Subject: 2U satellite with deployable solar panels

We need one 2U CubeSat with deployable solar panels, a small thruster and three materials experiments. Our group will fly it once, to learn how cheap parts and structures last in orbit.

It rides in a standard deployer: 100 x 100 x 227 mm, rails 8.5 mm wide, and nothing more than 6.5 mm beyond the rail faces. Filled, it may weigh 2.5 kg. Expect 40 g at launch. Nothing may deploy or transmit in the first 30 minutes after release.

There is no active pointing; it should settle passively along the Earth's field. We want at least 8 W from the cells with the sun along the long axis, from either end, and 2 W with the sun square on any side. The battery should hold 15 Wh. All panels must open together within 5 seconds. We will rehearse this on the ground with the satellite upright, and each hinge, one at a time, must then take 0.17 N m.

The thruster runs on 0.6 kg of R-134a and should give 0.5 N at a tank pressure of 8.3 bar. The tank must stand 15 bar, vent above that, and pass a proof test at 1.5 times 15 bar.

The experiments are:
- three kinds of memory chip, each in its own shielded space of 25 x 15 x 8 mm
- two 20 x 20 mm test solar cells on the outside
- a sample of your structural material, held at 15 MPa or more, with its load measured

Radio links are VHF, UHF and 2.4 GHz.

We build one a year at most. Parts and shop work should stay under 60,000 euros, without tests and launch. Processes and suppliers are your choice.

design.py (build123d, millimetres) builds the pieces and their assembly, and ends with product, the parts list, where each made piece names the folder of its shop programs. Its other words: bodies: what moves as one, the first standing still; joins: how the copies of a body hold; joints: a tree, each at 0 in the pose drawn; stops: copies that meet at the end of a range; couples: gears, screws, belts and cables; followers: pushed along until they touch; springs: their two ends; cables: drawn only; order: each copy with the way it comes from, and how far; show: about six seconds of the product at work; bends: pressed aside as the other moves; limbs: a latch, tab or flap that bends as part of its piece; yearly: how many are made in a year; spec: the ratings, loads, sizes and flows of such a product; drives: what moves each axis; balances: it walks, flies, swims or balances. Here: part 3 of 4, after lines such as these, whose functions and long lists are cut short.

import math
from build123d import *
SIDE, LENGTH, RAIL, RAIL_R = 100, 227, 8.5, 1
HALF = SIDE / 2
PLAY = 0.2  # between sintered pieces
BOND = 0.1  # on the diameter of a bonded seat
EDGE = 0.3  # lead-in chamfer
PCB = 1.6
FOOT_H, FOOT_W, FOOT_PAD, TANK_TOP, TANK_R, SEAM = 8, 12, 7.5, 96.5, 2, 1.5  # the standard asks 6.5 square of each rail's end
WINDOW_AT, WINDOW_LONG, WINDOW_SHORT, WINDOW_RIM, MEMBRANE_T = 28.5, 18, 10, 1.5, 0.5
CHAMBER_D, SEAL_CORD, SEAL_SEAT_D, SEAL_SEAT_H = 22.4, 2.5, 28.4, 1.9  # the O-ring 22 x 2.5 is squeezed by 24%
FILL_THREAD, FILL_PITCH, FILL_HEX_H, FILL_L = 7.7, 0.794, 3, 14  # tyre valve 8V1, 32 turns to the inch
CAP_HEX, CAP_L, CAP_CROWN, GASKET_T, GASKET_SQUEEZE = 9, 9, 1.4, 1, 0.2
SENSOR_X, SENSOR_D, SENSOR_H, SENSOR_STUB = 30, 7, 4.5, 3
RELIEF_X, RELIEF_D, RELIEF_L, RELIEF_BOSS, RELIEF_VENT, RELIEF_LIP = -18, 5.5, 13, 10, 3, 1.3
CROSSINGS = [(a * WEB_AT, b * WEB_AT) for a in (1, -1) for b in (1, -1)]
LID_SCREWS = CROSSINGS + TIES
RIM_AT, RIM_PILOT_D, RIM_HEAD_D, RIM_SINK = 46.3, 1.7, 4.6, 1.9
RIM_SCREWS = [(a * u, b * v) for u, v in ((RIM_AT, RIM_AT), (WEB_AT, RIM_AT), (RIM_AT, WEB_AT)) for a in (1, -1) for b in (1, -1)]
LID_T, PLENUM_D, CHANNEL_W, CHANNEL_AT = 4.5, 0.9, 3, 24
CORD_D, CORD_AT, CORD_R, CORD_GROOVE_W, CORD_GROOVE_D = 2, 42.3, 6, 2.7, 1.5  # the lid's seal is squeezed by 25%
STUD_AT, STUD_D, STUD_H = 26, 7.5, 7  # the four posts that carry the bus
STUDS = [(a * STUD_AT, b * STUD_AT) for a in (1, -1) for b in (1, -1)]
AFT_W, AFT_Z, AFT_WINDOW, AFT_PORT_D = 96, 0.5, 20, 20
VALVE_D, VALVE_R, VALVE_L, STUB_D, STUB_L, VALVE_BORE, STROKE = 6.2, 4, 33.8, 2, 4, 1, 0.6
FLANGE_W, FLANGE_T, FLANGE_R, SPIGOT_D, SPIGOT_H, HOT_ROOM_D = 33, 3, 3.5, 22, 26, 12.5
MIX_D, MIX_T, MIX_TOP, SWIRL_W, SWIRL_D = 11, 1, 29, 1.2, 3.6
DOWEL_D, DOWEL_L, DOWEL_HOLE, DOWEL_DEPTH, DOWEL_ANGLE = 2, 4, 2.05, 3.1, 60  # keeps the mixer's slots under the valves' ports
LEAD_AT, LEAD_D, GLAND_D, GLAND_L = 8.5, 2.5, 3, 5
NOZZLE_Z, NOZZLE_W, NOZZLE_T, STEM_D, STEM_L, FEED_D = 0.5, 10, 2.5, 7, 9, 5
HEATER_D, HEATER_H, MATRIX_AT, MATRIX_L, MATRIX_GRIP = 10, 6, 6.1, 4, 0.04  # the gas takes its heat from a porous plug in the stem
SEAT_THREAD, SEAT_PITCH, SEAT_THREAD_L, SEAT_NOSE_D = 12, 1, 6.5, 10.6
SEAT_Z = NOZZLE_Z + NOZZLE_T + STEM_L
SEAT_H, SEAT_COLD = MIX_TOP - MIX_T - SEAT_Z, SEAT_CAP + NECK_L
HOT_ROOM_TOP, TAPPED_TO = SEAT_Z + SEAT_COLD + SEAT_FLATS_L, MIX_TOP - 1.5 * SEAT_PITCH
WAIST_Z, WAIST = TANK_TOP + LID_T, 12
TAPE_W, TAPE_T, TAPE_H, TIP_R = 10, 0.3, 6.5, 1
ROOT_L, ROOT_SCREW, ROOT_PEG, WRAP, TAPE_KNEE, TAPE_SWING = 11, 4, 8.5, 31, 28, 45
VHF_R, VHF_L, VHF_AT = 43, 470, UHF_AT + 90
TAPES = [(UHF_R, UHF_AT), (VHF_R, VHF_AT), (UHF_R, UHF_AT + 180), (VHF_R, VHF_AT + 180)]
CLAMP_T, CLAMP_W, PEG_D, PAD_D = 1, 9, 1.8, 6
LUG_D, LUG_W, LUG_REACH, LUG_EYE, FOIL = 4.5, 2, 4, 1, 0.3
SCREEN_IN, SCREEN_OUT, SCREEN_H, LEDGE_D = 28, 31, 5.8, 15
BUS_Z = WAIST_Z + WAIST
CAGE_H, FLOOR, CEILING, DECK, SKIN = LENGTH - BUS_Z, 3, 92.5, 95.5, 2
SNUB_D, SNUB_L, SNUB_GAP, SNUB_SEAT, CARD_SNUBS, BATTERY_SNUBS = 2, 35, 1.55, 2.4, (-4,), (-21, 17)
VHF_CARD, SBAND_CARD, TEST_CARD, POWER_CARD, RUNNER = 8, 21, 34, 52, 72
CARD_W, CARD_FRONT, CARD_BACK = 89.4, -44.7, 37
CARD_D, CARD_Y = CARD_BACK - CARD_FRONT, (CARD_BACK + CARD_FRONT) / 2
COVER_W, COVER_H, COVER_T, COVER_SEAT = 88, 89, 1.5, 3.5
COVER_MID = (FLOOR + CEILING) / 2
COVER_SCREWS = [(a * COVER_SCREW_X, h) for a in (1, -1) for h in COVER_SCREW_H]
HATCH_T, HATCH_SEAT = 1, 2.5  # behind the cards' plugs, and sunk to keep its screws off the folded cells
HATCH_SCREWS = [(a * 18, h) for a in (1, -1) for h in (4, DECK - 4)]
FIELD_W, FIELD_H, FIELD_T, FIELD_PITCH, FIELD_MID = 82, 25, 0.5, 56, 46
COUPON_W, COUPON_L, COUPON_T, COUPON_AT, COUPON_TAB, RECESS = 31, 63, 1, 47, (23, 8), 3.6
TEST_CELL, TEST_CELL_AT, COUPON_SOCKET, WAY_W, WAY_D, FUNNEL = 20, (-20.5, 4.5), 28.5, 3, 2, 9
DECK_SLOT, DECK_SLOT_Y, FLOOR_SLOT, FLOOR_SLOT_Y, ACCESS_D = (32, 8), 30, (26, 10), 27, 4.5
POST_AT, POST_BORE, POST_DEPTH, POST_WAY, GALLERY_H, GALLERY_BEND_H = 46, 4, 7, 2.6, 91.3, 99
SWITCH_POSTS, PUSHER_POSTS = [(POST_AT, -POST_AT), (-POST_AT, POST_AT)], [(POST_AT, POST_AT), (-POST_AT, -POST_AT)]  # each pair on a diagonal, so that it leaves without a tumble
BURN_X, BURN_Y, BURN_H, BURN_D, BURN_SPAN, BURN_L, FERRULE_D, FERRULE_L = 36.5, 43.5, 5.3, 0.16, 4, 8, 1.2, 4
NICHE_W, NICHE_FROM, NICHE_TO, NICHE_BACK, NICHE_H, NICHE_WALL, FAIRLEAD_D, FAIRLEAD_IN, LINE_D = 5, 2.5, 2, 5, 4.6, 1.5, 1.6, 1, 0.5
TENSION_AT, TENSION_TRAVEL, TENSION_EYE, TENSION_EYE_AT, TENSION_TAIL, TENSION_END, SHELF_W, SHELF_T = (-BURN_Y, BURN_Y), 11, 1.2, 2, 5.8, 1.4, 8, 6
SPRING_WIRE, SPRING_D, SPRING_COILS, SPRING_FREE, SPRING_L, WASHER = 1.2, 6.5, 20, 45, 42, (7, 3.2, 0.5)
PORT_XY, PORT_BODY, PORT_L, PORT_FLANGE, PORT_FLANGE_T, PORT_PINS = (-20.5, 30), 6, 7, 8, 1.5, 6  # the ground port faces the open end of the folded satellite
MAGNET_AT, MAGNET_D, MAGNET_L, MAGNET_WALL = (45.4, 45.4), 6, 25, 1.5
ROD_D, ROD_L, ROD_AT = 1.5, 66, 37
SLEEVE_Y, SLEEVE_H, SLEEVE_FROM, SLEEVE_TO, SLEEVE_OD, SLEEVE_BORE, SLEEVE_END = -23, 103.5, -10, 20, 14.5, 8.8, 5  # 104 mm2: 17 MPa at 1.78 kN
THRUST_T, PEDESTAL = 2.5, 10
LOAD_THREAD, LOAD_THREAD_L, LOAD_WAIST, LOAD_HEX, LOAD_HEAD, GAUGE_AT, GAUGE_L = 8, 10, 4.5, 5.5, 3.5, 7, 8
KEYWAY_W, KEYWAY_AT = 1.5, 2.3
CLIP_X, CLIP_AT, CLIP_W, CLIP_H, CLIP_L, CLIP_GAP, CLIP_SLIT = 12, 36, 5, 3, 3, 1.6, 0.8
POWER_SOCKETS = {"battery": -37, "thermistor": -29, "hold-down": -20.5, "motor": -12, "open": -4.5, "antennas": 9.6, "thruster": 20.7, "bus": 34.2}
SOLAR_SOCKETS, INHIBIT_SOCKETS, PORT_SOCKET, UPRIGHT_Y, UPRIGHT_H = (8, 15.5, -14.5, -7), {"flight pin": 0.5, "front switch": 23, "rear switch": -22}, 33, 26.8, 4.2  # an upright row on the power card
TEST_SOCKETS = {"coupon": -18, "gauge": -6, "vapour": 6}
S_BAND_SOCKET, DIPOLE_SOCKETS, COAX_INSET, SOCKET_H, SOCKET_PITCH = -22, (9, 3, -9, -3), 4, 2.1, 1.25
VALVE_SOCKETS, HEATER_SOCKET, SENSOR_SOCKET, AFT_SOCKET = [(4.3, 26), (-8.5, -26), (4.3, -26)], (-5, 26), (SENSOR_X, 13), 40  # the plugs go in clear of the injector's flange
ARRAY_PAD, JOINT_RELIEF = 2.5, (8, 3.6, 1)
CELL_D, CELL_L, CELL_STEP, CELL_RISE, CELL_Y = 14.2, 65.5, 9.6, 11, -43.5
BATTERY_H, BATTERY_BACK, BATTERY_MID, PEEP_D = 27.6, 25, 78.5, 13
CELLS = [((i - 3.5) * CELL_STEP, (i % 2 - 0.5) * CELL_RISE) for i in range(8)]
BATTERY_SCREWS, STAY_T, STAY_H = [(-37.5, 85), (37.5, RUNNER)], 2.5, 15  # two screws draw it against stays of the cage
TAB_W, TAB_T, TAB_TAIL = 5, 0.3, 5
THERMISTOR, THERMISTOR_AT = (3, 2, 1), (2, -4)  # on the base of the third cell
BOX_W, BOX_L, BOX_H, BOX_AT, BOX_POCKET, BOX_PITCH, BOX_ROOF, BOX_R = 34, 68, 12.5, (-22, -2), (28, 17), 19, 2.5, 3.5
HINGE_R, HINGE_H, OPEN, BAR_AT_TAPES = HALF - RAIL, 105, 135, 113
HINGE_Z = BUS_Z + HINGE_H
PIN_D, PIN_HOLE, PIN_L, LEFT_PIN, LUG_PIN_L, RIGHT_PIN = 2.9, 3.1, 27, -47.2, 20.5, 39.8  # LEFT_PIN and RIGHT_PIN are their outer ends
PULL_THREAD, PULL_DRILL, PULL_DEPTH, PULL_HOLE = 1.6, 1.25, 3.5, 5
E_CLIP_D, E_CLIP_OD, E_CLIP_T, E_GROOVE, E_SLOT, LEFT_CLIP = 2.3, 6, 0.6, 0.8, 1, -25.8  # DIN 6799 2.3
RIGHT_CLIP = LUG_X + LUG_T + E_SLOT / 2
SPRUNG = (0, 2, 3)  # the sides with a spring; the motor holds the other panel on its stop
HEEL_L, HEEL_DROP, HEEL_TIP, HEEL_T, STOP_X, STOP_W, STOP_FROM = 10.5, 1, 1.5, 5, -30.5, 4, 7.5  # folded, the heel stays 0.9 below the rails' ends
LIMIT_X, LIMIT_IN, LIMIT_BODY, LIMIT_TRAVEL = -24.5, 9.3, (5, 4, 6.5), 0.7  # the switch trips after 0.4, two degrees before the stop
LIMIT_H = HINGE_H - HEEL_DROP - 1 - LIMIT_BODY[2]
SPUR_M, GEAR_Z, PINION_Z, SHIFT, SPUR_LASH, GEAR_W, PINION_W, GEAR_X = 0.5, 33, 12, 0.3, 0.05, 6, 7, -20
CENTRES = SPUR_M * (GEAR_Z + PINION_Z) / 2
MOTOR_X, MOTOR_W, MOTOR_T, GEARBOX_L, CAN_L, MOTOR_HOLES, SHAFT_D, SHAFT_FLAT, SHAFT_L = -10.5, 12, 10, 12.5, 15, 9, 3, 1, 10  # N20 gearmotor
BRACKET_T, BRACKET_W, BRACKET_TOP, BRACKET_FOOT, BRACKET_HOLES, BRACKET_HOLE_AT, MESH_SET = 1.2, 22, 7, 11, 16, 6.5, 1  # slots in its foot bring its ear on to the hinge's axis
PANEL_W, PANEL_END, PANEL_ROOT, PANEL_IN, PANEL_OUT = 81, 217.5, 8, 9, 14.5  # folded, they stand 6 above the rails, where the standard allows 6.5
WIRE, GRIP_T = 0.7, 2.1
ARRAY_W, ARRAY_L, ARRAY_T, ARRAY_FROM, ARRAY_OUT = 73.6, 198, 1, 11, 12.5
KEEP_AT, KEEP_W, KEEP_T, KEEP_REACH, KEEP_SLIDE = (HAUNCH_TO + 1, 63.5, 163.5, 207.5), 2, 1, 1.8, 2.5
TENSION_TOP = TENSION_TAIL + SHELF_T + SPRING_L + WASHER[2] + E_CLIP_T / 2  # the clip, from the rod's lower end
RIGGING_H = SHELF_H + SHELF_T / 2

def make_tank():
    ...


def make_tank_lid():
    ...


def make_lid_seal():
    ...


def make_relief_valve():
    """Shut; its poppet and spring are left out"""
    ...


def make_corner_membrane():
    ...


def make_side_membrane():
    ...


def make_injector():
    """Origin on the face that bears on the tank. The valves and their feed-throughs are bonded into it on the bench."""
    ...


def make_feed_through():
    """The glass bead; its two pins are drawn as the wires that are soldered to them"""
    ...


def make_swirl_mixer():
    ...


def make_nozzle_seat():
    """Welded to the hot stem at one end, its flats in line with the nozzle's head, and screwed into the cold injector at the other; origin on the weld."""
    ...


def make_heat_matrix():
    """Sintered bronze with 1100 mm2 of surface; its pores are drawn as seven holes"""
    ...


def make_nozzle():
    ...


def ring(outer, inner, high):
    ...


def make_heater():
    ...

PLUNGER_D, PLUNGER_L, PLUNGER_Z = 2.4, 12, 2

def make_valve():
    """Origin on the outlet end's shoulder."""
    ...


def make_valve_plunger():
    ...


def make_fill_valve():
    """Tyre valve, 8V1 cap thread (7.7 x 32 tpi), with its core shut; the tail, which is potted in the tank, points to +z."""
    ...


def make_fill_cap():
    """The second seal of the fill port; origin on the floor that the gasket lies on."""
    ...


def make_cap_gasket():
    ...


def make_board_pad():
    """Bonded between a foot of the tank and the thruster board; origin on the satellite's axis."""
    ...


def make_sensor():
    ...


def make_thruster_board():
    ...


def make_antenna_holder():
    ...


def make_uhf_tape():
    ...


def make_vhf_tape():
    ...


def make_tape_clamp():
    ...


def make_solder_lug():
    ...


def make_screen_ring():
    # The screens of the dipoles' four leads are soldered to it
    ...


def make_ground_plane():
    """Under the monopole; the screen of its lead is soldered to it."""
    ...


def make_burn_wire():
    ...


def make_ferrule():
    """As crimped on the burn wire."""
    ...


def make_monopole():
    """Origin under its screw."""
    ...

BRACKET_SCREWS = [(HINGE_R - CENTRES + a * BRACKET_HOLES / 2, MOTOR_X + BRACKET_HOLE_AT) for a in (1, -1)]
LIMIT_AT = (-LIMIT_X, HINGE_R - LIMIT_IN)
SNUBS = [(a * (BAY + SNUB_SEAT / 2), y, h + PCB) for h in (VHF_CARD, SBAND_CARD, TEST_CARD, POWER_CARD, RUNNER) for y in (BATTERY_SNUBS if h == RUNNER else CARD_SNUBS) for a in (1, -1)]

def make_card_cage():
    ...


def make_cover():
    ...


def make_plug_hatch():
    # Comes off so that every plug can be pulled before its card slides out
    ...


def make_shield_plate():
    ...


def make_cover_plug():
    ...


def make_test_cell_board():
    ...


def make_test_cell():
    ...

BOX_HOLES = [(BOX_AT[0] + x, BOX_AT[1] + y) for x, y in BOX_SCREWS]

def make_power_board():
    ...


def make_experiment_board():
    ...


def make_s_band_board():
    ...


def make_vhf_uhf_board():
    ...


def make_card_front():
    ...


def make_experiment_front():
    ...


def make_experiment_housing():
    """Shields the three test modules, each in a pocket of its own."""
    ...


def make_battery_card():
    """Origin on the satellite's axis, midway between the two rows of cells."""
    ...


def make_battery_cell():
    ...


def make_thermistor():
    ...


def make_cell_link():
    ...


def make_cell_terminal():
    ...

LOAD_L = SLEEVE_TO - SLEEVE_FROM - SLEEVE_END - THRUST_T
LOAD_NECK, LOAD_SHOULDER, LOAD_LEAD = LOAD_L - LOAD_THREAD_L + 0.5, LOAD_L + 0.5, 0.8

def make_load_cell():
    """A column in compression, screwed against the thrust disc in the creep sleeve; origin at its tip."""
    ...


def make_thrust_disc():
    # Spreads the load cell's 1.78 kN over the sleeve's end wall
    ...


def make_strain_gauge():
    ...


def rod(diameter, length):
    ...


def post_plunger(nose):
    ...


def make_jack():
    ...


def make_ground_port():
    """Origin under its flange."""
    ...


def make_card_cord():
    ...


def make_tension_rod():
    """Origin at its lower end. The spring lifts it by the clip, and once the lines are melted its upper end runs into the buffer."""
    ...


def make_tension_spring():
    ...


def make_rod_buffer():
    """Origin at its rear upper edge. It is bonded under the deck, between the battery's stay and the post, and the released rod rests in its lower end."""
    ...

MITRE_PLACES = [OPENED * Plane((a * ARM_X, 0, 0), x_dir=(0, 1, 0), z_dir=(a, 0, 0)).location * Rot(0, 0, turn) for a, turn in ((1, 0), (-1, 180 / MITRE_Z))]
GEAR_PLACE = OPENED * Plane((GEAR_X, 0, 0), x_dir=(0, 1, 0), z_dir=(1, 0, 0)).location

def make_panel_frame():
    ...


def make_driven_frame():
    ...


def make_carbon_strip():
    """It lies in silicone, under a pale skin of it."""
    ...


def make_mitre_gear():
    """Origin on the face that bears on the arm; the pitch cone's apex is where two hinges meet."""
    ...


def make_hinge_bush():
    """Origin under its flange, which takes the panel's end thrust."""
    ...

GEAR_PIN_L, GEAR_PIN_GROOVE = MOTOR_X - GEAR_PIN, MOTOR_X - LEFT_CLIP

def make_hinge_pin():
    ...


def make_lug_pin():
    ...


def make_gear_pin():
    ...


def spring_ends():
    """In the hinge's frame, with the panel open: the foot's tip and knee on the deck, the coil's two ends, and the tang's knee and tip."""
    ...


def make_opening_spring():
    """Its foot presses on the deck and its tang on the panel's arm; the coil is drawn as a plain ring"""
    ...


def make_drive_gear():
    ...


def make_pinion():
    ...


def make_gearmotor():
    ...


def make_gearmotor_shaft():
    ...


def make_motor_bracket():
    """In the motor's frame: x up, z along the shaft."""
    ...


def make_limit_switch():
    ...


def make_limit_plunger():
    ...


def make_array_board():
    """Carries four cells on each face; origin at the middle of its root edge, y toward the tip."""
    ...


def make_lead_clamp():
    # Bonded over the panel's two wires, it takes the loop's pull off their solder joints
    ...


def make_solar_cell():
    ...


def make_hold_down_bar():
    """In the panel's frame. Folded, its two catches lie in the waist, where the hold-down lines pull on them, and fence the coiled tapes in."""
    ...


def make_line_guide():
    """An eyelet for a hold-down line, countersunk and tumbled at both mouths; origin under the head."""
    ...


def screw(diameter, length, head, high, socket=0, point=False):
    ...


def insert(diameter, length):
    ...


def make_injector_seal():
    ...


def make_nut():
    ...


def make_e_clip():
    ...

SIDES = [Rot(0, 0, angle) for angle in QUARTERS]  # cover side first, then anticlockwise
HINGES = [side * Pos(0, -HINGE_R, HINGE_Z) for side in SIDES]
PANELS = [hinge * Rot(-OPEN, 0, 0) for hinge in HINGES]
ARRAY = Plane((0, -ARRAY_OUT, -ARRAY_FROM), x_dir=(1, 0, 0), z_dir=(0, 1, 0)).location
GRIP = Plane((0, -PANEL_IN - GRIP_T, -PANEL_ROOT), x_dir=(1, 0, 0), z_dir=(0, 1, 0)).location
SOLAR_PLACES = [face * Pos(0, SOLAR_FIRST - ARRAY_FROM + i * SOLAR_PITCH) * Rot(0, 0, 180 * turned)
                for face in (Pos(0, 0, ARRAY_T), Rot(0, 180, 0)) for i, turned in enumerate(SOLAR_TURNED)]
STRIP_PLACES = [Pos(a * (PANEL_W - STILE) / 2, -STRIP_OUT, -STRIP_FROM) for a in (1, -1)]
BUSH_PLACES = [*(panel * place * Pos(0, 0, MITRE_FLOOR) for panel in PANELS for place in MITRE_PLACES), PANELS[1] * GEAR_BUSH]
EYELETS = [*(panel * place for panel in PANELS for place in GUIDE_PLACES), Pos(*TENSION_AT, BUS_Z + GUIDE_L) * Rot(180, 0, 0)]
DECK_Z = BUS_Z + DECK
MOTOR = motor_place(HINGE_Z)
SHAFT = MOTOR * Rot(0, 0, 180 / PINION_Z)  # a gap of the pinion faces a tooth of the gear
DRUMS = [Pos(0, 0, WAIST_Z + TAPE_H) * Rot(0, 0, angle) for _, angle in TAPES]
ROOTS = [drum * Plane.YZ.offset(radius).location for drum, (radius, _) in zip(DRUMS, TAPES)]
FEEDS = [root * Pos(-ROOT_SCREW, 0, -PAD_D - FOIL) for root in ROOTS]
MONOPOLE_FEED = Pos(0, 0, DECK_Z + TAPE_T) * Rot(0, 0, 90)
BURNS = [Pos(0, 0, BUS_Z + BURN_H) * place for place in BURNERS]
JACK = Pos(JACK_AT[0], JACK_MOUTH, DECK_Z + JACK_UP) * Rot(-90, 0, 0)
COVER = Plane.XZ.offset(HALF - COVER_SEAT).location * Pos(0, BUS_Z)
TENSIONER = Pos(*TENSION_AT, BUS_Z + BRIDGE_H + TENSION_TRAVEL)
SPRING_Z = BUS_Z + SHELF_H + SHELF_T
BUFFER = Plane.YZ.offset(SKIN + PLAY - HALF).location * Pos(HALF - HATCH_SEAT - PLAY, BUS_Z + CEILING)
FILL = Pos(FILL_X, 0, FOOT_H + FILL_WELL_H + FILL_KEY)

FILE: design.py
FILL_CAP = FILL * Pos(0, 0, GASKET_SQUEEZE - GASKET_T - FILL_L)
HATCH = Plane((0, HALF - HATCH_SEAT, BUS_Z), x_dir=(-1, 0, 0), z_dir=(0, 1, 0)).location
E_CLIPS = [Plane((x - E_CLIP_T / 2, 0, 0), x_dir=(0, 1, 0), z_dir=(1, 0, 0)).location for x in (RIGHT_CLIP, LEFT_CLIP)]
COUPON = Plane((RECESS - HALF, 0, BUS_Z + COUPON_AT), x_dir=(0, -1, 0), z_dir=(-1, 0, 0)).location
BATTERY = Pos(0, 0, BUS_Z + BATTERY_MID)
PACK_FRONT, PACK_BACK = (BATTERY * Plane.XZ.offset(-y).location for y in (CELL_Y, CELL_Y + CELL_L + TAB_T))
LINKS = [(PACK_BACK if i % 2 else PACK_FRONT) * Pos((a[0] + b[0]) / 2, 0) * Rot(0, 0, math.degrees(math.atan2(b[1] - a[1], b[0] - a[0])))
         for i, (a, b) in enumerate(zip(CELLS, CELLS[1:]))]
TERMINALS = [PACK_BACK * Pos(*CELLS[0]) * Rot(0, 0, 60), PACK_BACK * Pos(*CELLS[-1]) * Rot(0, 0, 240)]
THERMISTOR_PLACE = PACK_FRONT * Pos(*CELLS[2], -CELL_L) * Pos(*THERMISTOR_AT)
LOAD = Pos(SLEEVE_FROM + SLEEVE_END + THRUST_T, SLEEVE_Y, BUS_Z + SLEEVE_H) * Rot(0, 90, 0)
VALVES = [Rot(0, 0, 120 * i) * Pos(VALVE_R, 0, FOOT_H + SPIGOT_H) for i in range(3)]
GLANDS = [Rot(0, 0, 60 + 120 * i) * Pos(LEAD_AT, 0, FOOT_H + SPIGOT_H - GLAND_L) for i in range(3)]
TEST_Z = BUS_Z + TEST_CARD

if __name__ == "__main__":
    frame, mitre, bush, array, solar = make_panel_frame(), make_mitre_gear(), make_hinge_bush(), make_array_board(), make_solar_cell()
    bar, guide, grip, front, cell = make_hold_down_bar(), make_line_guide(), make_lead_clamp(), make_card_front(), make_battery_cell()
    hinge_pin, lug_pin, e_clip, spring = make_hinge_pin(), make_lug_pin(), make_e_clip(), make_opening_spring()
    gland, burn_wire, ferrule, lug, nut = make_feed_through(), make_burn_wire(), make_ferrule(), make_solder_lug(), make_nut()
    corner_membrane, side_membrane, valve, plunger, sensor = make_corner_membrane(), make_side_membrane(), make_valve(), make_valve_plunger(), make_sensor()
    uhf, vhf, clamp, link, terminal = make_uhf_tape(), make_vhf_tape(), make_tape_clamp(), make_cell_link(), make_cell_terminal()
    shield, test_cell, damper, switch, pusher = make_shield_plate(), make_test_cell(), rod(ROD_D, ROD_L), post_plunger(2), post_plunger(1.8)
    m2x3, m2x6, m1_6, m3 = screw(2, 3, 4, 1.6), screw(2, 6, 4, 1.6), screw(1.6, 3, 3, 1.6, socket=1.5), screw(3, 12, 5.5, 3, socket=2.5)
    strip, card_cord, board_pad = make_carbon_strip(), make_card_cord(), make_board_pad()
    m2x4, m2x10 = screw(2, 4, 4, 1.6), screw(2, 10, 4, 1.6)
    tank_screw, rim_screw, cover_screw = screw(2.9, 13, 5.5, 2.4, point=True), screw(2.2, 13, 4.2, 1.8, point=True), screw(2.2, 9.5, 4.2, 1.8, point=True)

    m2_insert, m2_long_insert, m3_insert = insert(2, 3), insert(2, PAD_D), insert(3, 5.7)
    assembly = Compound(children=[
        Pos(0, 0, 0) * make_tank(),  # Tank-1
        *[side * Pos(WINDOW_AT, WINDOW_AT, TANK_TOP - MEMBRANE_T - PLAY) * corner_membrane for side in SIDES],  # Corner membrane
        *[side * Pos(WINDOW_AT, 0, TANK_TOP - MEMBRANE_T - PLAY) * side_membrane for side in SIDES],  # Side membrane
        Pos(0, 0, TANK_TOP) * make_tank_lid(),  # Tank lid-1
        Pos(0, 0, TANK_TOP + CORD_GROOVE_D / 2) * make_lid_seal(),  # Lid seal-1
        *[Pos(x, y, WAIST_Z) * tank_screw for x, y in LID_SCREWS],  # Lid screw
        *[Pos(x, y, WAIST_Z - RIM_SINK) * rim_screw for x, y in RIM_SCREWS],  # Rim screw
        Pos(RELIEF_X, 0, TANK_TOP + PLENUM_D) * make_relief_valve(),  # Relief valve-1
        *[Pos(x, y, WAIST_Z + STUD_H) * m3_insert for x, y in STUDS],  # Stud insert
        Pos(0, 0, WAIST_Z) * sensor,  # Pressure sensor-1
        Pos(SENSOR_X, 0, FOOT_H) * Rot(180, 0, 0) * sensor,  # Pressure sensor-2
        FILL * make_fill_valve(),  # Fill valve-1
        FILL_CAP * make_fill_cap(),  # Fill cap-1
        FILL_CAP * make_cap_gasket(),  # Cap gasket-1
        Pos(0, 0, FOOT_H) * make_injector(),  # Injector-1
        Pos(0, 0, FOOT_H + SEAL_SEAT_H / 2) * make_injector_seal(),  # Injector seal-1
        *[place * gland for place in GLANDS],  # Feed-through
        *[place * valve for place in VALVES],  # Solenoid valve
        *[place * Pos(0, 0, PLUNGER_Z) * plunger for place in VALVES],  # Valve plunger
        Rot(0, 0, DOWEL_ANGLE) * Pos(VALVE_R, 0, MIX_TOP + DOWEL_DEPTH - DOWEL_L) * rod(DOWEL_D, DOWEL_L),  # Mixer dowel-1
        Pos(0, 0, MIX_TOP - MIX_T) * make_swirl_mixer(),  # Swirl mixer-1
        Pos(0, 0, SEAT_Z) * make_nozzle_seat(),  # Nozzle seat-1
        Pos(0, 0, NOZZLE_Z) * make_nozzle(),  # Nozzle-1
        Pos(0, 0, NOZZLE_Z + MATRIX_AT) * make_heat_matrix(),  # Heat matrix-1
        Pos(0, 0, NOZZLE_Z + NOZZLE_T) * make_heater(),  # Heater-1
        *[Pos(x, y, FOOT_H - FLANGE_T) * Rot(180, 0, 0) * tank_screw for x, y in CROSSINGS],  # Injector screw
        Pos(0, 0, AFT_Z) * make_thruster_board(),  # Thruster board-1
        *[side * Pos(0, 0, AFT_Z + PCB) * board_pad for side in SIDES],  # Board pad
        Pos(0, 0, WAIST_Z) * make_antenna_holder(),  # Antenna holder-1
        *[place * uhf for place in DRUMS[0::2]],  # UHF tape
        *[place * vhf for place in DRUMS[1::2]],  # VHF tape
        *[place * Pos(0, 0, TAPE_T) * clamp for place in ROOTS],  # Tape clamp
        *[place * Pos(-ROOT_SCREW, 0) * m2_long_insert for place in ROOTS],  # Tape insert
        *[place * Pos(-ROOT_SCREW, 0, TAPE_T + CLAMP_T) * m2x10 for place in ROOTS],  # Tape screw
        *[place * lug for place in (*FEEDS, MONOPOLE_FEED)],  # Solder lug
        *[place * Rot(180, 0, 0) * nut for place in FEEDS],  # Feed nut
        Pos(0, 0, WAIST_Z + SCREEN_H) * make_screen_ring(),  # Screen ring-1
        *[place * burn_wire for place in BURNS],  # Burn wire
        *[place * Pos(-BURN_L, a * BURN_SPAN / 2) * Rot(0, -90, 0) * ferrule for place in BURNS for a in (-1, 1)],  # Ferrule
        Pos(0, 0, BUS_Z) * make_card_cage(),  # Card cage-1
        *[Pos(x, y, BUS_Z + FLOOR) * m3 for x, y in STUDS],  # Bus screw
        Pos(*MAGNET_AT, BUS_Z) * rod(MAGNET_D, MAGNET_L),  # Stabilising magnet-1
        *[side * Pos(-ROD_L / 2, -ROD_AT, BUS_Z + FLOOR - ROD_D / 2) * Rot(0, 90, 0) * damper for side in SIDES[::3]],  # Damping rod
        *[Pos(x, y, BUS_Z + h + SNUB_GAP / 2) * card_cord for x, y, h in SNUBS],  # Card cord
        TENSIONER * make_tension_rod(),  # Tension rod-1
        TENSIONER * Pos(0, 0, TENSION_TOP - E_CLIP_T / 2) * Rot(0, 0, 180) * e_clip,  # Rod clip-1
        Pos(*TENSION_AT, SPRING_Z) * make_tension_spring(),  # Tension spring-1
        Pos(*TENSION_AT, SPRING_Z + SPRING_L) * ring(*WASHER),  # Spring washer-1
        BUFFER * make_rod_buffer(),  # Rod buffer-1
        Pos(*PORT_XY, DECK_Z) * make_ground_port(),  # Ground port-1
        *[Pos(x, y, LENGTH - POST_DEPTH) * switch for x, y in SWITCH_POSTS],  # Deployment switch
        *[Pos(x, y, LENGTH - POST_DEPTH) * pusher for x, y in PUSHER_POSTS],  # Separation plunger
        JACK * make_jack(),  # Flight pin jack-1
        LOAD * Pos(0, 0, LOAD_L) * insert(LOAD_THREAD, LOAD_THREAD_L),  # Sleeve insert-1
        LOAD * Pos(0, 0, -THRUST_T) * make_thrust_disc(),  # Thrust disc-1
        LOAD * make_load_cell(),  # Load cell-1
        LOAD * Pos(0, 0, GAUGE_AT) * make_strain_gauge(),  # Strain gauge-1
        *[Pos(x, y, DECK_Z) * m2_insert for x, y in ((0, 0), *BRACKET_SCREWS)],  # Deck insert
        Pos(0, 0, DECK_Z) * Rot(0, 0, 180) * make_monopole(),  # Monopole-1
        MONOPOLE_FEED * Pos(0, 0, FOIL) * m2x3,  # Monopole screw-1
        Pos(0, 0, DECK_Z) * make_ground_plane(),  # Ground plane-1
        MOTOR * make_motor_bracket(),  # Motor bracket-1
        MOTOR * make_gearmotor(),  # Gearmotor-1
        SHAFT * make_gearmotor_shaft(),  # Gearmotor shaft-1
        SHAFT * Pos(0, 0, SHAFT_L - PINION_W) * make_pinion(),  # Pinion-1
        *[MOTOR * Pos(a * MOTOR_HOLES / 2, 0, BRACKET_T) * m1_6 for a in (1, -1)],  # Motor screw
        *[Pos(x, y, DECK_Z + BRACKET_T) * m2x4 for x, y in BRACKET_SCREWS],  # Bracket screw
        Pos(*LIMIT_AT, BUS_Z + LIMIT_H) * make_limit_switch(),  # Open switch-1
        Pos(*LIMIT_AT, HINGE_Z - HEEL_DROP - 4) * make_limit_plunger(),  # Open switch plunger-1
        *[PANELS[k] * frame for k in SPRUNG],  # Panel frame
        *[HINGES[k] * spring for k in SPRUNG],  # Opening spring
        PANELS[1] * make_driven_frame(),  # Driven frame-1
        PANELS[1] * GEAR_PLACE * make_drive_gear(),  # Drive gear-1
        *[panel * place * mitre for panel in PANELS for place in MITRE_PLACES],  # Mitre gear
        *[place * bush for place in BUSH_PLACES],  # Hinge bush
        *[HINGES[k] * Pos(LEFT_PIN + PIN_L, 0) * Rot(0, -90, 0) * hinge_pin for k in SPRUNG],  # Hinge pin
        HINGES[1] * Pos(MOTOR_X, 0) * Rot(0, -90, 0) * make_gear_pin(),  # Gear pin-1
        *[hinge * Pos(RIGHT_PIN - LUG_PIN_L, 0) * Rot(0, 90, 0) * lug_pin for hinge in HINGES],  # Lug pin
        *[hinge * place * e_clip for hinge in HINGES for place in E_CLIPS],  # Pin clip
        *[panel * place * strip for panel in PANELS for place in STRIP_PLACES],  # Carbon strip
        *[panel * ARRAY * array for panel in PANELS],  # Array board
        *[panel * ARRAY * place * solar for panel in PANELS for place in SOLAR_PLACES],  # Solar cell
        *[panel * GRIP * grip for panel in PANELS],  # Lead clamp
        *[panel * bar for panel in PANELS],  # Hold-down bar
        *[place * guide for place in EYELETS],  # Line guide
        BATTERY * make_battery_card(),  # Battery card-1
        *[Pos(x, CARD_BACK + BOND + STAY_T, BUS_Z + h) * Rot(-90, 0, 0) * cover_screw for x, h in BATTERY_SCREWS],  # Battery screw
        *[PACK_FRONT * Pos(x, z, -CELL_L * (1 - i % 2)) * Rot(180 * (i % 2), 0, 0) * cell for i, (x, z) in enumerate(CELLS)],  # Battery cell
        *[place * link for place in LINKS],  # Cell link
        *[place * terminal for place in TERMINALS],  # Cell terminal
        THERMISTOR_PLACE * make_thermistor(),  # Battery thermistor-1
        Pos(0, CARD_Y, BUS_Z + POWER_CARD) * make_power_board(),  # Power board-1
        Pos(0, CARD_Y, TEST_Z) * make_experiment_board(),  # Experiment board-1
        Pos(0, CARD_Y, BUS_Z + SBAND_CARD) * make_s_band_board(),  # S-band board-1
        Pos(0, CARD_Y, BUS_Z + VHF_CARD) * make_vhf_uhf_board(),  # VHF-UHF board-1
        *[Pos(0, CARD_FRONT, BUS_Z + level) * front for level in (POWER_CARD, SBAND_CARD, VHF_CARD)],  # Card front
        Pos(0, CARD_FRONT, TEST_Z) * make_experiment_front(),  # Experiment front-1
        Pos(BOX_AT[0], CARD_Y + BOX_AT[1], TEST_Z + PCB) * make_experiment_housing(),  # Experiment housing-1
        *[Pos(x, CARD_Y + y, TEST_Z) * Rot(180, 0, 0) * m2x6 for x, y in BOX_HOLES],  # Housing screw
        COVER * Pos(0, COVER_MID) * make_cover(),  # Cover-1
        *[COVER * Pos(0, FIELD_MID + a * FIELD_PITCH / 2, COVER_T) * shield for a in (1, -1)],  # Shield plate
        COVER * Pos(0, FIELD_MID, COVER_T) * make_cover_plug(),  # Cover plug-1
        *[COVER * Pos(x, h, COVER_T) * cover_screw for x, h in COVER_SCREWS],  # Cover screw
        HATCH * make_plug_hatch(),  # Plug hatch-1
        *[HATCH * Pos(x, h, HATCH_T) * cover_screw for x, h in HATCH_SCREWS],  # Hatch screw
        COUPON * make_test_cell_board(),  # Test cell board-1
        *[COUPON * Pos(0, y, COUPON_T) * test_cell for y in TEST_CELL_AT],  # Test cell
    ])


# ---- Harness

def at(place, *point):
    return tuple(round(v, 3) for v in (place * Pos(*point)).position)


def way(place, *direction):
    return tuple(round(a - b, 4) for a, b in zip((place * Pos(*direction)).position, place.position))


def lead(d, *corners, finish="white plastic", start=(), bend=3.2):
    """A wire in straight runs on the bus, each corner rounded to so many diameters."""
    points = [Vector(p) for p in corners]
    runs = [(b - a).normalized() for a, b in zip(points, points[1:])]
    through = [(points[0], runs[0])]
    for p, before, after in zip(points[1:], runs, runs[1:]):
        cut = bend * d * math.tan(math.radians(before.get_angle(after)) / 2)
        through += [(p - before * cut, before), (p + after * cut, after)]
    through.append((points[-1], runs[-1]))
    return {"d": d, "finish": finish, "through": [*start, *(["bus", list(p), list(v)] for p, v in through)]}


def pair(*corners, start=()):
    """Two wires side by side, level with each other at the socket or, if that stands upright, at their start."""
    through = lead(WIRE, *corners, start=start, bend=3.6)["through"]
    order = 1 if abs(through[-1][2][2]) > 0.99 else -1
    through = through[::order]
    heading = Vector(through[0][2])
    side, sides = (Vector(1, 0, 0) if abs(heading.Z) > 0.99 else heading.cross(Vector(0, 0, 1)).normalized()) * WIRE / 2, []
    for _, _, direction in through:
        turn = heading.cross(Vector(direction))
        if turn.length > 1e-3:
            side = side.rotate(Axis((0, 0, 0), turn), heading.get_angle(Vector(direction)))
        heading = Vector(direction)
        sides.append(side)
    return [{"d": WIRE, "finish": finish, "through": [[body, list(Vector(p) + side * a), list(v)] for (body, p, v), side in zip(through, sides)][::order]}
            for a, finish in ((1, "white plastic"), (-1, "grey plastic"))]


def ribbon(cores, *corners):
    return [lead(1, *[(x + (i - (cores - 1) / 2) * SOCKET_PITCH, y, z) for x, y, z in corners], finish="grey plastic") for i in range(cores)]


CHIMNEY = CARD_BACK + 6
ON_DECK, UNDER_CARDS, IN_DRUM, AFT_PLUG = DECK_Z + 0.8, BUS_Z + FLOOR + 2, WAIST_Z + TAPE_H, AFT_Z + PCB + SOCKET_H


def socket(level, x, y=CHIMNEY):
    """The last corner in the chimney, and the mouth of a card's socket."""
    return [(x, y, BUS_Z + level + PCB + SOCKET_H), (x, CARD_BACK - 0.5, BUS_Z + level + PCB + SOCKET_H)]


def down_from_deck(lane, level, x, y=CHIMNEY, slot=DECK_SLOT_Y):
    return [(lane, slot, ON_DECK), (lane, slot, DECK_Z - 10), (x, y, DECK_Z - 30), *socket(level, x, y)]


def upright(x):
    """The last corner above an upright socket of the power card, and its mouth."""
    return [(x, UPRIGHT_Y, DECK_Z - 24), (x, UPRIGHT_Y, BUS_Z + POWER_CARD + PCB + UPRIGHT_H)]


def down_to_upright(lane, x, slot=DECK_SLOT_Y):
    return [(lane, slot, ON_DECK), (lane, slot, DECK_Z - 10), *upright(x)]


def up_from_drum(lane, level, x, y=CHIMNEY, slot=FLOOR_SLOT_Y - 1):
    return [(lane, slot, UNDER_CARDS), (lane, y, UNDER_CARDS), (lane, y, UNDER_CARDS + 8), (x, y, UNDER_CARDS + 22), *socket(level, x, y)]


def panel_lead(k, *rest):
    """From the board's root pads, in a slack loop across the hinge, through the clip and over the deck."""
    out, side = WIRE / 2 - PANEL_IN - GRIP_T, SIDES[k]
    start = [[f"panel {k + 1}", at(PANELS[k], 0, out, -down), way(PANELS[k], 0, 0, 1)] for down in (ARRAY_FROM + ARRAY_PAD, PANEL_ROOT)]
    return pair(at(side, CLIP_X, -CLIP_AT - CLIP_L - 0.5, ON_DECK), *rest, start=start)


def motor_lead(k):
    a, x = 2 * k - 1, POWER_SOCKETS["motor"] + (k - 0.5) * SOCKET_PITCH
    high = HINGE_Z + a * MOTOR_HOLES / 2
    return lead(1, at(MOTOR, a * MOTOR_HOLES / 2, 0, -GEARBOX_L - CAN_L - 1.8), (HINGE_R - CENTRES, 23.5, high), (22, 26, high - 0.5 - 3 * k), (14, DECK_SLOT_Y + a, HINGE_Z - 6 + 2 * k),
                *down_from_deck(14, POWER_CARD, x, slot=DECK_SLOT_Y + a)[1:], finish=("black plastic", "red plastic")[k])


def burn_lead(k, a):
    x = POWER_SOCKETS[("antennas", "hold-down")[k]] + a * SOCKET_PITCH
    end, turn, rise = (at(BURNS[k], -BURN_L - FERRULE_L - more, a * BURN_SPAN / 2, up) for more, up in ((0, 0), (2.7, 0), (2.7, 9)))
    return lead(0.8, end, turn, rise, (x, CHIMNEY + 2.5, BUS_Z + SBAND_CARD + 8), *socket(POWER_CARD, x, CHIMNEY + 2.5))


def dipole_lead(k):
    x, drop, top = DIPOLE_SOCKETS[k], (9, -7, -10, -3)[k], BUS_Z + VHF_CARD + PCB + 1.3
    inward = [] if k == 1 else [at(FEEDS[k], LUG_REACH, 0, -14)]
    return lead(0.8, (x, CARD_BACK - COAX_INSET, top), (x, CARD_BACK + 4, top), (x, CARD_BACK + 4, UNDER_CARDS), (drop, FLOOR_SLOT_Y - 3, UNDER_CARDS),
                (drop, FLOOR_SLOT_Y - 3, IN_DRUM), *inward, at(FEEDS[k], LUG_REACH, 0, 0), finish="brown plastic")


def valve_leads(k):
    """From the valve's coil, by the pins of its feed-through, to the thruster board."""
    centre, gland, (x, y) = VALVES[k].position, GLANDS[k].position, VALVE_SOCKETS[k]
    toward = Vector(gland.X - centre.X, gland.Y - centre.Y, 0).normalized()
    return pair(centre + toward * (VALVE_D / 2 + 0.4) + Vector(0, 0, 14), at(GLANDS[k], 0, 0, GLAND_L + 5), (gland.X, gland.Y, AFT_PLUG - 1), (x, y * 0.75, AFT_PLUG), (x, y, AFT_PLUG))


def gauge_lead(a):
    """Along the load cell's keyway, then down to the deck."""
    along = [at(LOAD, KEYWAY_AT + WIRE / 2, 0, z) for z in (GAUGE_AT + GAUGE_L / 2, LOAD_SHOULDER + LOAD_HEAD + 3)]
    rest = [(along[1][0], -15, ON_DECK), (14, -14, ON_DECK), (4, 14, ON_DECK), *down_from_deck(4, TEST_CARD, TEST_SOCKETS["gauge"], CHIMNEY + 2)]
    return lead(WIRE, *[(x, y + a * WIRE / 2, z) for x, y, z in along], *[(x + a * WIRE / 2, y, z) for x, y, z in rest])


def cut_line(body, *points):
    heading = list((Vector(points[1]) - Vector(points[0])).normalized())
    return {"d": LINE_D, "finish": "white plastic", "through": [[body, list(p), heading] for p in points]}


def battery_lead(k, finish):
    x, y, z = at(TERMINALS[k], TAB_TAIL, 0, 0)
    to = POWER_SOCKETS["battery"] + (2 * k - 1) * SOCKET_PITCH
    return lead(1.3, (x, y, z), (x, CHIMNEY - 3 * (1 - k), z), *([(to, CHIMNEY, z - 4)] if k else []), *socket(POWER_CARD, to), finish=finish)


def names(piece, *numbers):
    return [f"{piece}-{n}" for n in numbers]


def run(piece, count, k=0):
    """The k-th run of so many copies."""
    return names(piece, *range(k * count + 1, (k + 1) * count + 1))


def put(copies, direction=None, travel=20):
    copies = [copies] if isinstance(copies, str) else copies
    return {"put": copies, "from": list(direction), "travel": travel} if direction else {"put": copies}


FRAMES = ["Panel frame-1", "Driven frame-1", "Panel frame-2", "Panel frame-3"]
UP, DOWN, FRONT, BACK = (0, 0, 1), (0, 0, -1), (0, -1, 0), (0, 1, 0)
TAPE_COPIES = ["UHF tape-1", "VHF tape-1", "UHF tape-2", "VHF tape-2"]
CARDS = [("VHF-UHF board-1", "Card front-3"), ("S-band board-1", "Card front-2"), ("Experiment board-1", "Experiment front-1"), ("Power board-1", "Card front-1")]


def tape_knee(radius):
    return at(Rot(0, 0, WRAP), radius, TAPE_KNEE, 0)


def panel_steps(k):
    inner, outer, right, left = (way(PANELS[k], *v) for v in ((0, 1, 0), (0, -1, 0), (1, 0, 0), (-1, 0, 0)))
    gears, bushes, cells, guides, outside = run("Mitre gear", 2, k), run("Hinge bush", 2, k), run("Solar cell", 8, k), run("Line guide", 4, k), way(SIDES[k], 0, -1, 0)
    pushed_in = lambda copy, along, travel: {"put": [copy], "path": [[v * travel for v in along], [v * 30 for v in outside]]}
    return [
        {"group": f"array {k + 1}", "steps": [put(f"Array board-{k + 1}"), put(cells[:4], inner, 5), put(cells[4:], outer, 5)]},
        {"group": f"bar {k + 1}", "steps": [put(f"Hold-down bar-{k + 1}"), *[put(copy, left if i < 2 else right, 5) for i, copy in enumerate(guides)]]},
        {"group": f"wing {k + 1}", "steps": [
            put(FRAMES[k]), put(run("Carbon strip", 2, k), inner, 8), put(gears[0], right), put(gears[1], left), put(bushes[0], right), put(bushes[1], left),
            *([put(f"Opening spring-{SPRUNG.index(k) + 1}", right, 16)] if k in SPRUNG else [put("Drive gear-1", right, 10), put("Hinge bush-9", right, 10)]),
            {"put": [f"@array {k + 1}"], "path": [way(PANELS[k], 0, 0, -KEEP_SLIDE), way(PANELS[k], 0, 20, 0)]}, put(f"Lead clamp-{k + 1}", inner, 5), put(f"@bar {k + 1}", inner)]},
        put(f"@wing {k + 1}", outside, 40), *([] if k in SPRUNG else [pushed_in("Gear pin-1", right, GEAR_PIN_L + EDGE)]), pushed_in(f"Lug pin-{k + 1}", left, 20),
        *([pushed_in(f"Hinge pin-{SPRUNG.index(k) + 1}", right, 39)] if k in SPRUNG else []), put(run("Pin clip", 2, k), outside)]


def made(folder, material, finish, **more):
    return {"folder": folder, "material": material, "finish": finish, **more}


def bought(name, finish, material, grams, **more):
    return {"bought": name, "finish": finish, "material": material, "grams": grams, **more}


def thread(male, d, pitch, start, end):
    return {"male": male, "d": d, "pitch": pitch, "from": list(start), "to": list(end)}


SINTERED = "PA12"
GREY, PALE = "#8c8c8c plastic", "#c8c8c8 plastic"  # bare
MOTOR_NAME = "N20 gear motor 12 V 2 W, 1000:1, vacuum grease"
VALVE_NAME = "solenoid valve 12 V 0.5 W, two-way, normally closed, 5.5 MPa"
CAP_NAME = "sealing cap 8V1, 9 mm hexagon, with EPDM gasket, 35 bar"
LIMIT_NAME = "subminiature plunger switch 12 V 50 mA"

product = {
    "name": "With deployable solar panels",
    "yearly": 1,
    "balances": True,  # it flies
    "pieces": {
        "Tank": made("tank", SINTERED, "#b01010 paint"),  # red epoxy, drawn into the pores under vacuum, seals tank and lid
        "Tank lid": made("tank_lid", SINTERED, "#b01010 paint"),

        "Injector": made("injector", "aluminium 6061-T6", "aluminium", threads=[thread(False, SEAT_THREAD, SEAT_PITCH, (0, 0, HOT_ROOM_TOP - FOOT_H), (0, 0, TAPPED_TO - FOOT_H))]),
        "Swirl mixer": made("swirl_mixer", "stainless steel 304", "stainless steel"),
        "Nozzle seat": made("nozzle_seat", "stainless steel 316", "stainless steel", threads=[thread(True, SEAT_THREAD, SEAT_PITCH, (0, 0, SEAT_COLD), (0, 0, SEAT_COLD + SEAT_THREAD_L))]),
        "Nozzle": made("nozzle", "stainless steel 316", "stainless steel"),
        "Thruster board": made("thruster_board", "FR4", "green"),
        "Board pad": made("board_pad", "rubber EPDM", "black rubber"),
        "Antenna holder": made("antenna_holder", SINTERED, PALE),
        "UHF tape": made("uhf_tape", "stainless spring steel 301", "#8a8a3c paint", flexible=True),
        "VHF tape": made("vhf_tape", "stainless spring steel 301", "#8a8a3c paint", flexible=True),
        "Tape clamp": made("tape_clamp", "stainless steel 304", "stainless steel"),
        "Monopole": made("monopole", "stainless spring steel 301", "stainless steel", flexible=True),
        "Screen ring": made("screen_ring", "nickel silver", "nickel silver"),
        "Ground plane": made("ground_plane", "nickel silver", "nickel silver"),
        "Card cage": made("card_cage", SINTERED, GREY),
        "Load cell": made("load_cell", "aluminium 7075-T6", "aluminium", threads=[thread(True, LOAD_THREAD, 1.25, (0, 0, LOAD_NECK), (0, 0, LOAD_SHOULDER))]),
        "Thrust disc": made("thrust_disc", "stainless steel 304", "stainless steel"),
        "Motor bracket": made("motor_bracket", "stainless steel 304", "stainless steel"),
        "Pinion": made("pinion", "stainless steel 303", "stainless steel"),
        "Drive gear": made("drive_gear", "brass C360", "brass"),
        "Panel frame": made("panel_frame", SINTERED, PALE),
        "Driven frame": made("driven_frame", SINTERED, PALE),
        "Mitre gear": made("mitre_gear", "aluminium 7075-T6", "aluminium"),  # hard anodised, and run on dry molybdenum disulphide
        "Opening spring": made("opening_spring", "stainless spring steel 301", "stainless steel", flexible=True),
        "Hinge bush": made("hinge_bush", "phosphor bronze", "bronze"),
        "Hinge pin": made("hinge_pin", "stainless steel 303", "stainless steel", threads=[thread(False, PULL_THREAD, 0.35, (0, 0, 0), (0, 0, PULL_DEPTH))]),
        "Lug pin": made("lug_pin", "stainless steel 303", "stainless steel"),
        "Gear pin": made("gear_pin", "stainless steel 303", "stainless steel", threads=[thread(False, PULL_THREAD, 0.35, (0, 0, 0), (0, 0, PULL_DEPTH))]),
        "Tension rod": made("tension_rod", "stainless steel 303", "stainless steel"),
        "Tension spring": made("tension_spring", "stainless steel 304", "stainless steel"),
        "Rod buffer": made("rod_buffer", "rubber EPDM", "black rubber"),  # 80 Shore A
        "Array board": made("array_board", "FR4", "green"),
        "Lead clamp": made("lead_clamp", SINTERED, PALE),
        "Hold-down bar": made("hold_down_bar", SINTERED, PALE),
        "Line guide": made("line_guide", "copper", "copper"),
        "Battery card": made("battery_card", SINTERED, "#4b4b66 plastic"),
        "Cell link": made("cell_link", "nickel silver", "nickel silver"),
        "Cell terminal": made("cell_terminal", "nickel silver", "nickel silver"),
        "Power board": made("power_board", "FR4", "green"),
        "Experiment board": made("experiment_board", "FR4", "green"),
        "S-band board": made("s_band_board", "FR4", "green"),
        "VHF-UHF board": made("vhf_uhf_board", "FR4", "green"),
        "Card front": made("card_front", SINTERED, "#4b4b66 plastic"),
        "Experiment front": made("experiment_front", SINTERED, "#8a8ea6 plastic"),
        "Experiment housing": made("experiment_housing", "aluminium 6061-T6", "aluminium"),
        "Cover": made("cover", "phenolic laminate", "#77770a plastic"),
        "Plug hatch": made("plug_hatch", "aluminium 5052-H32", "aluminium"),
        "Shield plate": made("shield_plate", "aluminium 5052-H32", "aluminium"),
        "Cover plug": made("cover_plug", "aluminium 6061-T6", "aluminium"),
        "Test cell board": made("test_cell_board", "FR4", "green"),
        "Corner membrane": bought("porous silicon membrane 21 x 21 x 0.5", "#50505a plastic", "silicon", 0.4),
        "Side membrane": bought("porous silicon membrane 21 x 13 x 0.5", "#50505a plastic", "silicon", 0.25),
        "Pressure sensor": bought("pressure and temperature sensor 30 bar, 3.3 V, I2C", "stainless steel", "stainless steel 316", 1.2),
        "Fill valve": bought("tyre valve 8V1 with 6 mm tail", "brass", "brass", 6, threads=[thread(True, FILL_THREAD, FILL_PITCH, (0, 0, -FILL_L), (0, 0, -FILL_HEX_H))]),
        "Fill cap": bought(CAP_NAME, "brass", "brass", 2.4, threads=[thread(False, FILL_THREAD, FILL_PITCH, (0, 0, 0), (0, 0, CAP_L - CAP_CROWN))]),
        "Cap gasket": bought(CAP_NAME, "black rubber", "rubber EPDM", 0.05),
        "Mixer dowel": {"bought": "ISO2338 2x4"},
        "Carbon strip": bought("pultruded carbon fibre strip 1.5 x 4, 190 long", PALE, "carbon fibre", 1.8),
        "Card cord": bought("FKM cord 2 x 35, 70 Shore A", "black rubber", "rubber FKM", 0.2),
        "Ground port": bought("round socket 6 mm, six ways, 30 V 1 A", "stainless steel", "brass", 1.2),
        "Relief valve": bought("pressure relief valve, 5.5 mm insert, opens at 15 bar", "stainless steel", "stainless steel 303", 1.5),
        "Lid seal": bought("O-ring 102 x 2, laid in a square groove", "black rubber", "rubber EPDM", 1.2),
        "Injector seal": {"bought": "ORING 22x2.5", "material": "rubber EPDM"},
        "Feed-through": bought("glass-sealed feed-through 2.9 x 5, two pins", "#3c5a4b plastic", "glass", 0.2),
        "Heat matrix": bought("sintered bronze filter plug 5 x 4, 100 micron", "bronze", "sintered bronze", 0.4),
        "Solenoid valve": bought(VALVE_NAME, "stainless steel", "stainless steel 316", 4.3),
        "Valve plunger": bought(VALVE_NAME, "stainless steel", "stainless steel 430", 0.4),
        "Heater": bought("ceramic ring heater 12 V 8 W, self-sensing", "white", "ceramic", 0.9),
        "Burn wire": bought("nichrome burn wire 0.16 mm, 1.2 A", "steel", "nickel-chromium", 0.003),
        "Ferrule": bought("crimp ferrule 1.2 x 4", "brass", "brass", 0.04),
        "Solder lug": bought("solder lug M2, tinned", "steel", "brass", 0.04),
        "Stabilising magnet": {"bought": "MAGNET 6x25"},
        "Damping rod": bought("nickel-iron hysteresis rod 1.5 x 66", "steel", "nickel-iron", 1),
        # The noses of these two press flush with the posts; they are drawn out, as one with their bodies
        "Deployment switch": bought("plunger switch 4 mm, 12 V 50 mA, normally closed", "black plastic", "PBT", 0.4),
        "Separation plunger": bought("spring plunger 4 x 6.5, smooth body", "stainless steel", "stainless steel 303", 0.5),
        "Flight pin jack": bought("socket 6 x 6.5 for a 2.5 mm pull pin, with break contact, 12 V 50 mA", "#b4b4b4 plastic", "PBT", 0.5),
        "Strain gauge": bought("foil strain gauge bridge 350 ohm, 3.3 V, 10 V at most", "#c87820 plastic", "polyimide", 0.05),
        "Gearmotor": bought(MOTOR_NAME, "steel", "steel", 10, threads=[thread(False, 1.6, 0.35, (a * MOTOR_HOLES / 2, 0, 0), (a * MOTOR_HOLES / 2, 0, -2.8)) for a in (1, -1)]),
        "Gearmotor shaft": bought(MOTOR_NAME, "steel", "steel", 0.7),
        "Open switch": bought(LIMIT_NAME, "black plastic", "PBT", 0.2),
        "Open switch plunger": bought(LIMIT_NAME, "white plastic", "acetal", 0.02),
        "Solar cell": bought("triple-junction solar cell 69 x 40 with cover glass, 2.3 V 0.43 A", "black", "glass", 2.8),
        "Test cell": bought("test solar cell 20 x 20 with cover glass, 2.3 V 60 mA", "#101070 plastic", "glass", 0.4),
        "Battery cell": bought("NiMH cell 4/3 AA, 1.2 V 2.2 Ah", "steel", "steel", 33),
        "Battery thermistor": bought("NTC thermistor 10k, 3 x 2 x 1", "black plastic", "ceramic", 0.03),
        # Every screw's head is locked with a dab of epoxy; those in the lid are potted in it
        "Lid screw": {"bought": "TAPPING 2.9x13"},
        "Rim screw": {"bought": "TAPPING 2.2x13", "finish": "#b01010 paint"},
        "Injector screw": {"bought": "TAPPING 2.9x13"},
        "Cover screw": {"bought": "TAPPING 2.2x9.5"},
        "Hatch screw": {"bought": "TAPPING 2.2x9.5"},
        "Battery screw": {"bought": "TAPPING 2.2x9.5"},
        "Bus screw": {"bought": "ISO4762 M3x12"},
        "Motor screw": {"bought": "ISO4762 M1.6x3"},
        "Tape screw": {"bought": "ISO7045 M2x10"},
        "Feed nut": {"bought": "ISO4032 M2"},
        "Pin clip": {"bought": "DIN6799 2.3"},
        "Rod clip": {"bought": "DIN6799 2.3"},
        "Spring washer": {"bought": "ISO7089 M3"},
        "Monopole screw": {"bought": "ISO7045 M2x3"},
        "Bracket screw": {"bought": "ISO7045 M2x4"},
        "Housing screw": {"bought": "ISO7045 M2x6"},
        "Stud insert": {"bought": "INSERT M3x5.7"},
        "Tape insert": {"bought": "INSERT M2x6"},
        "Deck insert": {"bought": "INSERT M2x3"},
        "Sleeve insert": {"bought": "INSERT M8x10"},
    },
    "bodies": {
        "bus": ["Card cage-1"],
        **{f"panel {k + 1}": [FRAMES[k], f"Array board-{k + 1}", f"Lead clamp-{k + 1}", f"Hold-down bar-{k + 1}", *run("Mitre gear", 2, k), *run("Hinge bush", 2, k),
                              *run("Solar cell", 8, k), *run("Line guide", 4, k), *run("Carbon strip", 2, k), *(["Drive gear-1", "Hinge bush-9"] if k == 1 else [])] for k in range(4)},
        "tensioner": ["Tension rod-1", "Rod clip-1", "Spring washer-1"],
        "motor shaft": ["Gearmotor shaft-1", "Pinion-1"],
        "switch plunger": ["Open switch plunger-1"],
        **{f"valve plunger {n}": [f"Valve plunger-{n}"] for n in (1, 2, 3)},
    },
    # Glue is epoxy, but ceramic cement under the heater; the nozzle seat's thread is sealed with it too.
    # Where materials grow differently it is silicone: under the solar cells, round the carbon strips, and between an array board and its root plate, with a dab at each lug.
    # The inserts are knurled and set with heat, not pressed cold
    # The mitre gears go in dry, where each can turn 3 degrees either way on its hexagon. With all four panels pinned and on their stops,
    # a 0.08 foil on each flank centres every mesh, and only then are the gears potted.
    "joins": [
        *[[copy, "Tank-1", "glue"] for copy in (*run("Corner membrane", 4), *run("Side membrane", 4), "Tank lid-1", "Pressure sensor-2", "Fill valve-1")],
        *[[copy, other, "glue"] for copy in run("Board pad", 4) for other in ("Tank-1", "Thruster board-1")],
        *[[copy, "Injector-1", "glue"] for copy in (*run("Solenoid valve", 3), *run("Feed-through", 3), "Mixer dowel-1", "Nozzle seat-1")],
        ["Nozzle-1", "Nozzle seat-1", "weld"], ["Heat matrix-1", "Nozzle-1", "press"], ["Heater-1", "Nozzle-1", "glue"],
        ["Pressure sensor-1", "Tank lid-1", "glue"], ["Relief valve-1", "Tank lid-1", "glue"],
        ["Sleeve insert-1", "Card cage-1", "press"], ["Screen ring-1", "Antenna holder-1", "glue"],
        *[[copy, "Tank lid-1", "press"] for copy in run("Stud insert", 4)],
        *[[copy, "Antenna holder-1", "press"] for copy in run("Tape insert", 4)],
        *[[copy, "Card cage-1", "press"] for copy in run("Deck insert", 3)],
        *[join for k in range(2) for copy in run("Ferrule", 2, k) for join in ([f"Burn wire-{k + 1}", copy, "crimp"], [copy, "Card cage-1", "glue"])],
        ["Strain gauge-1", "Load cell-1", "glue"],
        *[[copy, "Card cage-1", "glue"] for copy in ("Stabilising magnet-1", *run("Damping rod", 2), *run("Deployment switch", 2), *run("Separation plunger", 2),
                                                     "Flight pin jack-1", "Open switch-1", "Test cell board-1", "Ground plane-1", "Ground port-1", "Line guide-17", "Rod buffer-1", *run("Card cord", len(SNUBS)))],
        ["Pinion-1", "Gearmotor shaft-1", "glue"], ["Drive gear-1", "Driven frame-1", "glue"], ["Hinge bush-9", "Driven frame-1", "glue"],
        *[[copy, FRAMES[k], "glue"] for k in range(4) for copy in (*run("Mitre gear", 2, k), *run("Carbon strip", 2, k), f"Array board-{k + 1}", f"Lead clamp-{k + 1}", f"Hold-down bar-{k + 1}")],
        *[[f"Hinge bush-{n}", f"Mitre gear-{n}", "glue"] for n in range(1, 9)],
        *[[copy, f"Array board-{k + 1}", "glue"] for k in range(4) for copy in run("Solar cell", 8, k)],
        *[[copy, f"Hold-down bar-{k + 1}", "glue"] for k in range(4) for copy in run("Line guide", 4, k)],
        *[[copy, "Battery card-1", "glue"] for copy in run("Battery cell", 8)],
        *[[f"Cell link-{n}", f"Battery cell-{n + i}", "weld"] for n in range(1, 8) for i in (0, 1)],
        ["Cell terminal-1", "Battery cell-1", "weld"], ["Cell terminal-2", "Battery cell-8", "weld"], ["Battery thermistor-1", "Battery cell-3", "glue"],
        *[[front, board, "glue"] for board, front in CARDS],
        *[[copy, "Cover-1", "glue"] for copy in (*run("Shield plate", 2), "Cover plug-1")],
        *[[copy, "Test cell board-1", "glue"] for copy in run("Test cell", 2)],
    ],
    "joints": [
        *[{"name": f"hinge {k + 1}", "type": "hinge", "on": "bus", "moves": f"panel {k + 1}", "at": at(PANELS[k], 0, 0, 0), "axis": way(SIDES[k], -1, 0, 0), "range": [-OPEN, 0]} for k in range(4)],
        {"name": "motor", "type": "hinge", "on": "bus", "moves": "motor shaft", "at": at(MOTOR, 0, 0, 0), "axis": way(MOTOR, 0, 0, 1)},
        {"name": "open switch", "type": "slide", "on": "bus", "moves": "switch plunger", "at": (*LIMIT_AT, HINGE_Z - HEEL_DROP), "axis": UP, "range": [0, LIMIT_TRAVEL]},
        {"name": "tensioner", "type": "slide", "on": "bus", "moves": "tensioner", "at": (*TENSION_AT, BUS_Z + RIGGING_H), "axis": UP, "range": [-TENSION_TRAVEL, 0]},
        *[{"name": f"valve {k + 1}", "type": "slide", "on": "bus", "moves": f"valve plunger {k + 1}", "at": at(VALVES[k], 0, 0, PLUNGER_Z), "axis": UP, "range": [0, STROKE]} for k in range(3)],
    ],
    # For launch two lines of 0.5 polyethylene braid hang from the tensioner's rod, at 37 N each. They pass the burn wire and the eyelet in the cage's floor, run opposite ways
    # through the eyelets of all four panels, and are knotted on the first that they passed. Friction takes from one where it leaves the other, so that the least held panel
    # has 60 N at a coefficient of 0.1 and 40 at 0.2; it needs 29 at 40 g. A line that creeps by 2 mm loses a sixth. Melted, each stays on the panel that it is knotted to.
    "stops": [*[{"joint": f"hinge {k + 1}", "at": angle, "between": [FRAMES[k], copy]} for k in range(4) for angle, copy in ((0, "Card cage-1"), (-OPEN, "Tank-1"))],
              {"joint": "tensioner", "at": 0, "between": ["Tension rod-1", "Rod buffer-1"]}, {"joint": "tensioner", "at": -TENSION_TRAVEL, "between": ["Tension rod-1", "Card cage-1"]}],
    "springs": [*[{"copy": f"Opening spring-{n}", "from": ["bus", at(HINGES[k], *spring_ends()[0])], "to": [f"panel {k + 1}", at(HINGES[k], *spring_ends()[-1])]} for n, k in enumerate(SPRUNG, 1)],
                {"copy": "Tension spring-1", "from": ["bus", (*TENSION_AT, SPRING_Z)], "to": ["tensioner", (*TENSION_AT, SPRING_Z + SPRING_L)]}],
    # With all panels on their stops, each mesh stands in the middle of its 1.2 degrees of play, so that the springs keep every panel there.
    # The fourth pair, between hinges 4 and 1, meshes too but carries nothing, and is left off this list
    "couples": [
        {"follows": "motor", "drive": "hinge 2", "ratio": -GEAR_Z / PINION_Z, "between": ["Pinion-1", "Drive gear-1"]},
        {"follows": "hinge 1", "drive": "hinge 2", "ratio": 1, "between": ["Mitre gear-1", "Mitre gear-4"]},
        {"follows": "hinge 3", "drive": "hinge 2", "ratio": 1, "between": ["Mitre gear-6", "Mitre gear-3"]},
        {"follows": "hinge 4", "drive": "hinge 3", "ratio": 1, "between": ["Mitre gear-8", "Mitre gear-5"]},
    ],
    # The tapes coil right round the drum, to 50.6 from the axis, where the folded bars fence them in. A polyamide line, at 7 N, runs from the eye of one VHF tape
    # over the end of the other and up to the antennas' burn wire; its fairlead lies 56 from the axis, clear of the tapes' edges. It is melted after the panels are up.
    "limbs": [{"name": f"antenna {k + 1}", "of": TAPE_COPIES[k], "box": [[-VHF_L, tape_knee(radius)[1], -TAPE_W], [radius, VHF_L, TAPE_W]],
               "at": at(DRUMS[k], *tape_knee(radius)), "axis": UP, "range": [0, TAPE_SWING]} for k, (radius, _) in enumerate(TAPES)],
    # Coiled tapes are clear of the panels; straight ones are pressed aside by a panel that folds.
    "bends": [[f"antenna {k + 1}", copy] for k in range(4) for p in ((k + 2) % 4, (k + 3) % 4) for copy in (FRAMES[p], f"Array board-{p + 1}", f"Hold-down bar-{p + 1}")],
    "followers": [{"joint": "open switch", "between": ["Open switch plunger-1", FRAMES[2]], "toward": 1}],
    # The gearmotor gives 0.15 N m at 28 rpm on 9.6 V, and 0.245 at the bridge's highest current limit, 0.25 A; the spur pair is 2.75:1 at 95%.
    # On the ground the panels ask 0.28, or 0.33 with losses and speeding up, of which the springs give 0.09 or more.
    # The motor runs on for half a second after the open switch trips. There is no brake: the lines hold the panels folded, and the springs and the 1000:1 train open.
    "drives": [
        {"joint": "hinge 2", "by": ["Gearmotor-1", "Gearmotor shaft-1"], "rated": 0.39, "peak": 0.64, "speed": 61, "brake": False},
        *[{"joint": f"valve {n}", "by": [f"Solenoid valve-{n}", f"Valve plunger-{n}"], "rated": 1, "peak": 2, "speed": 600} for n in (1, 2, 3)],
    ],
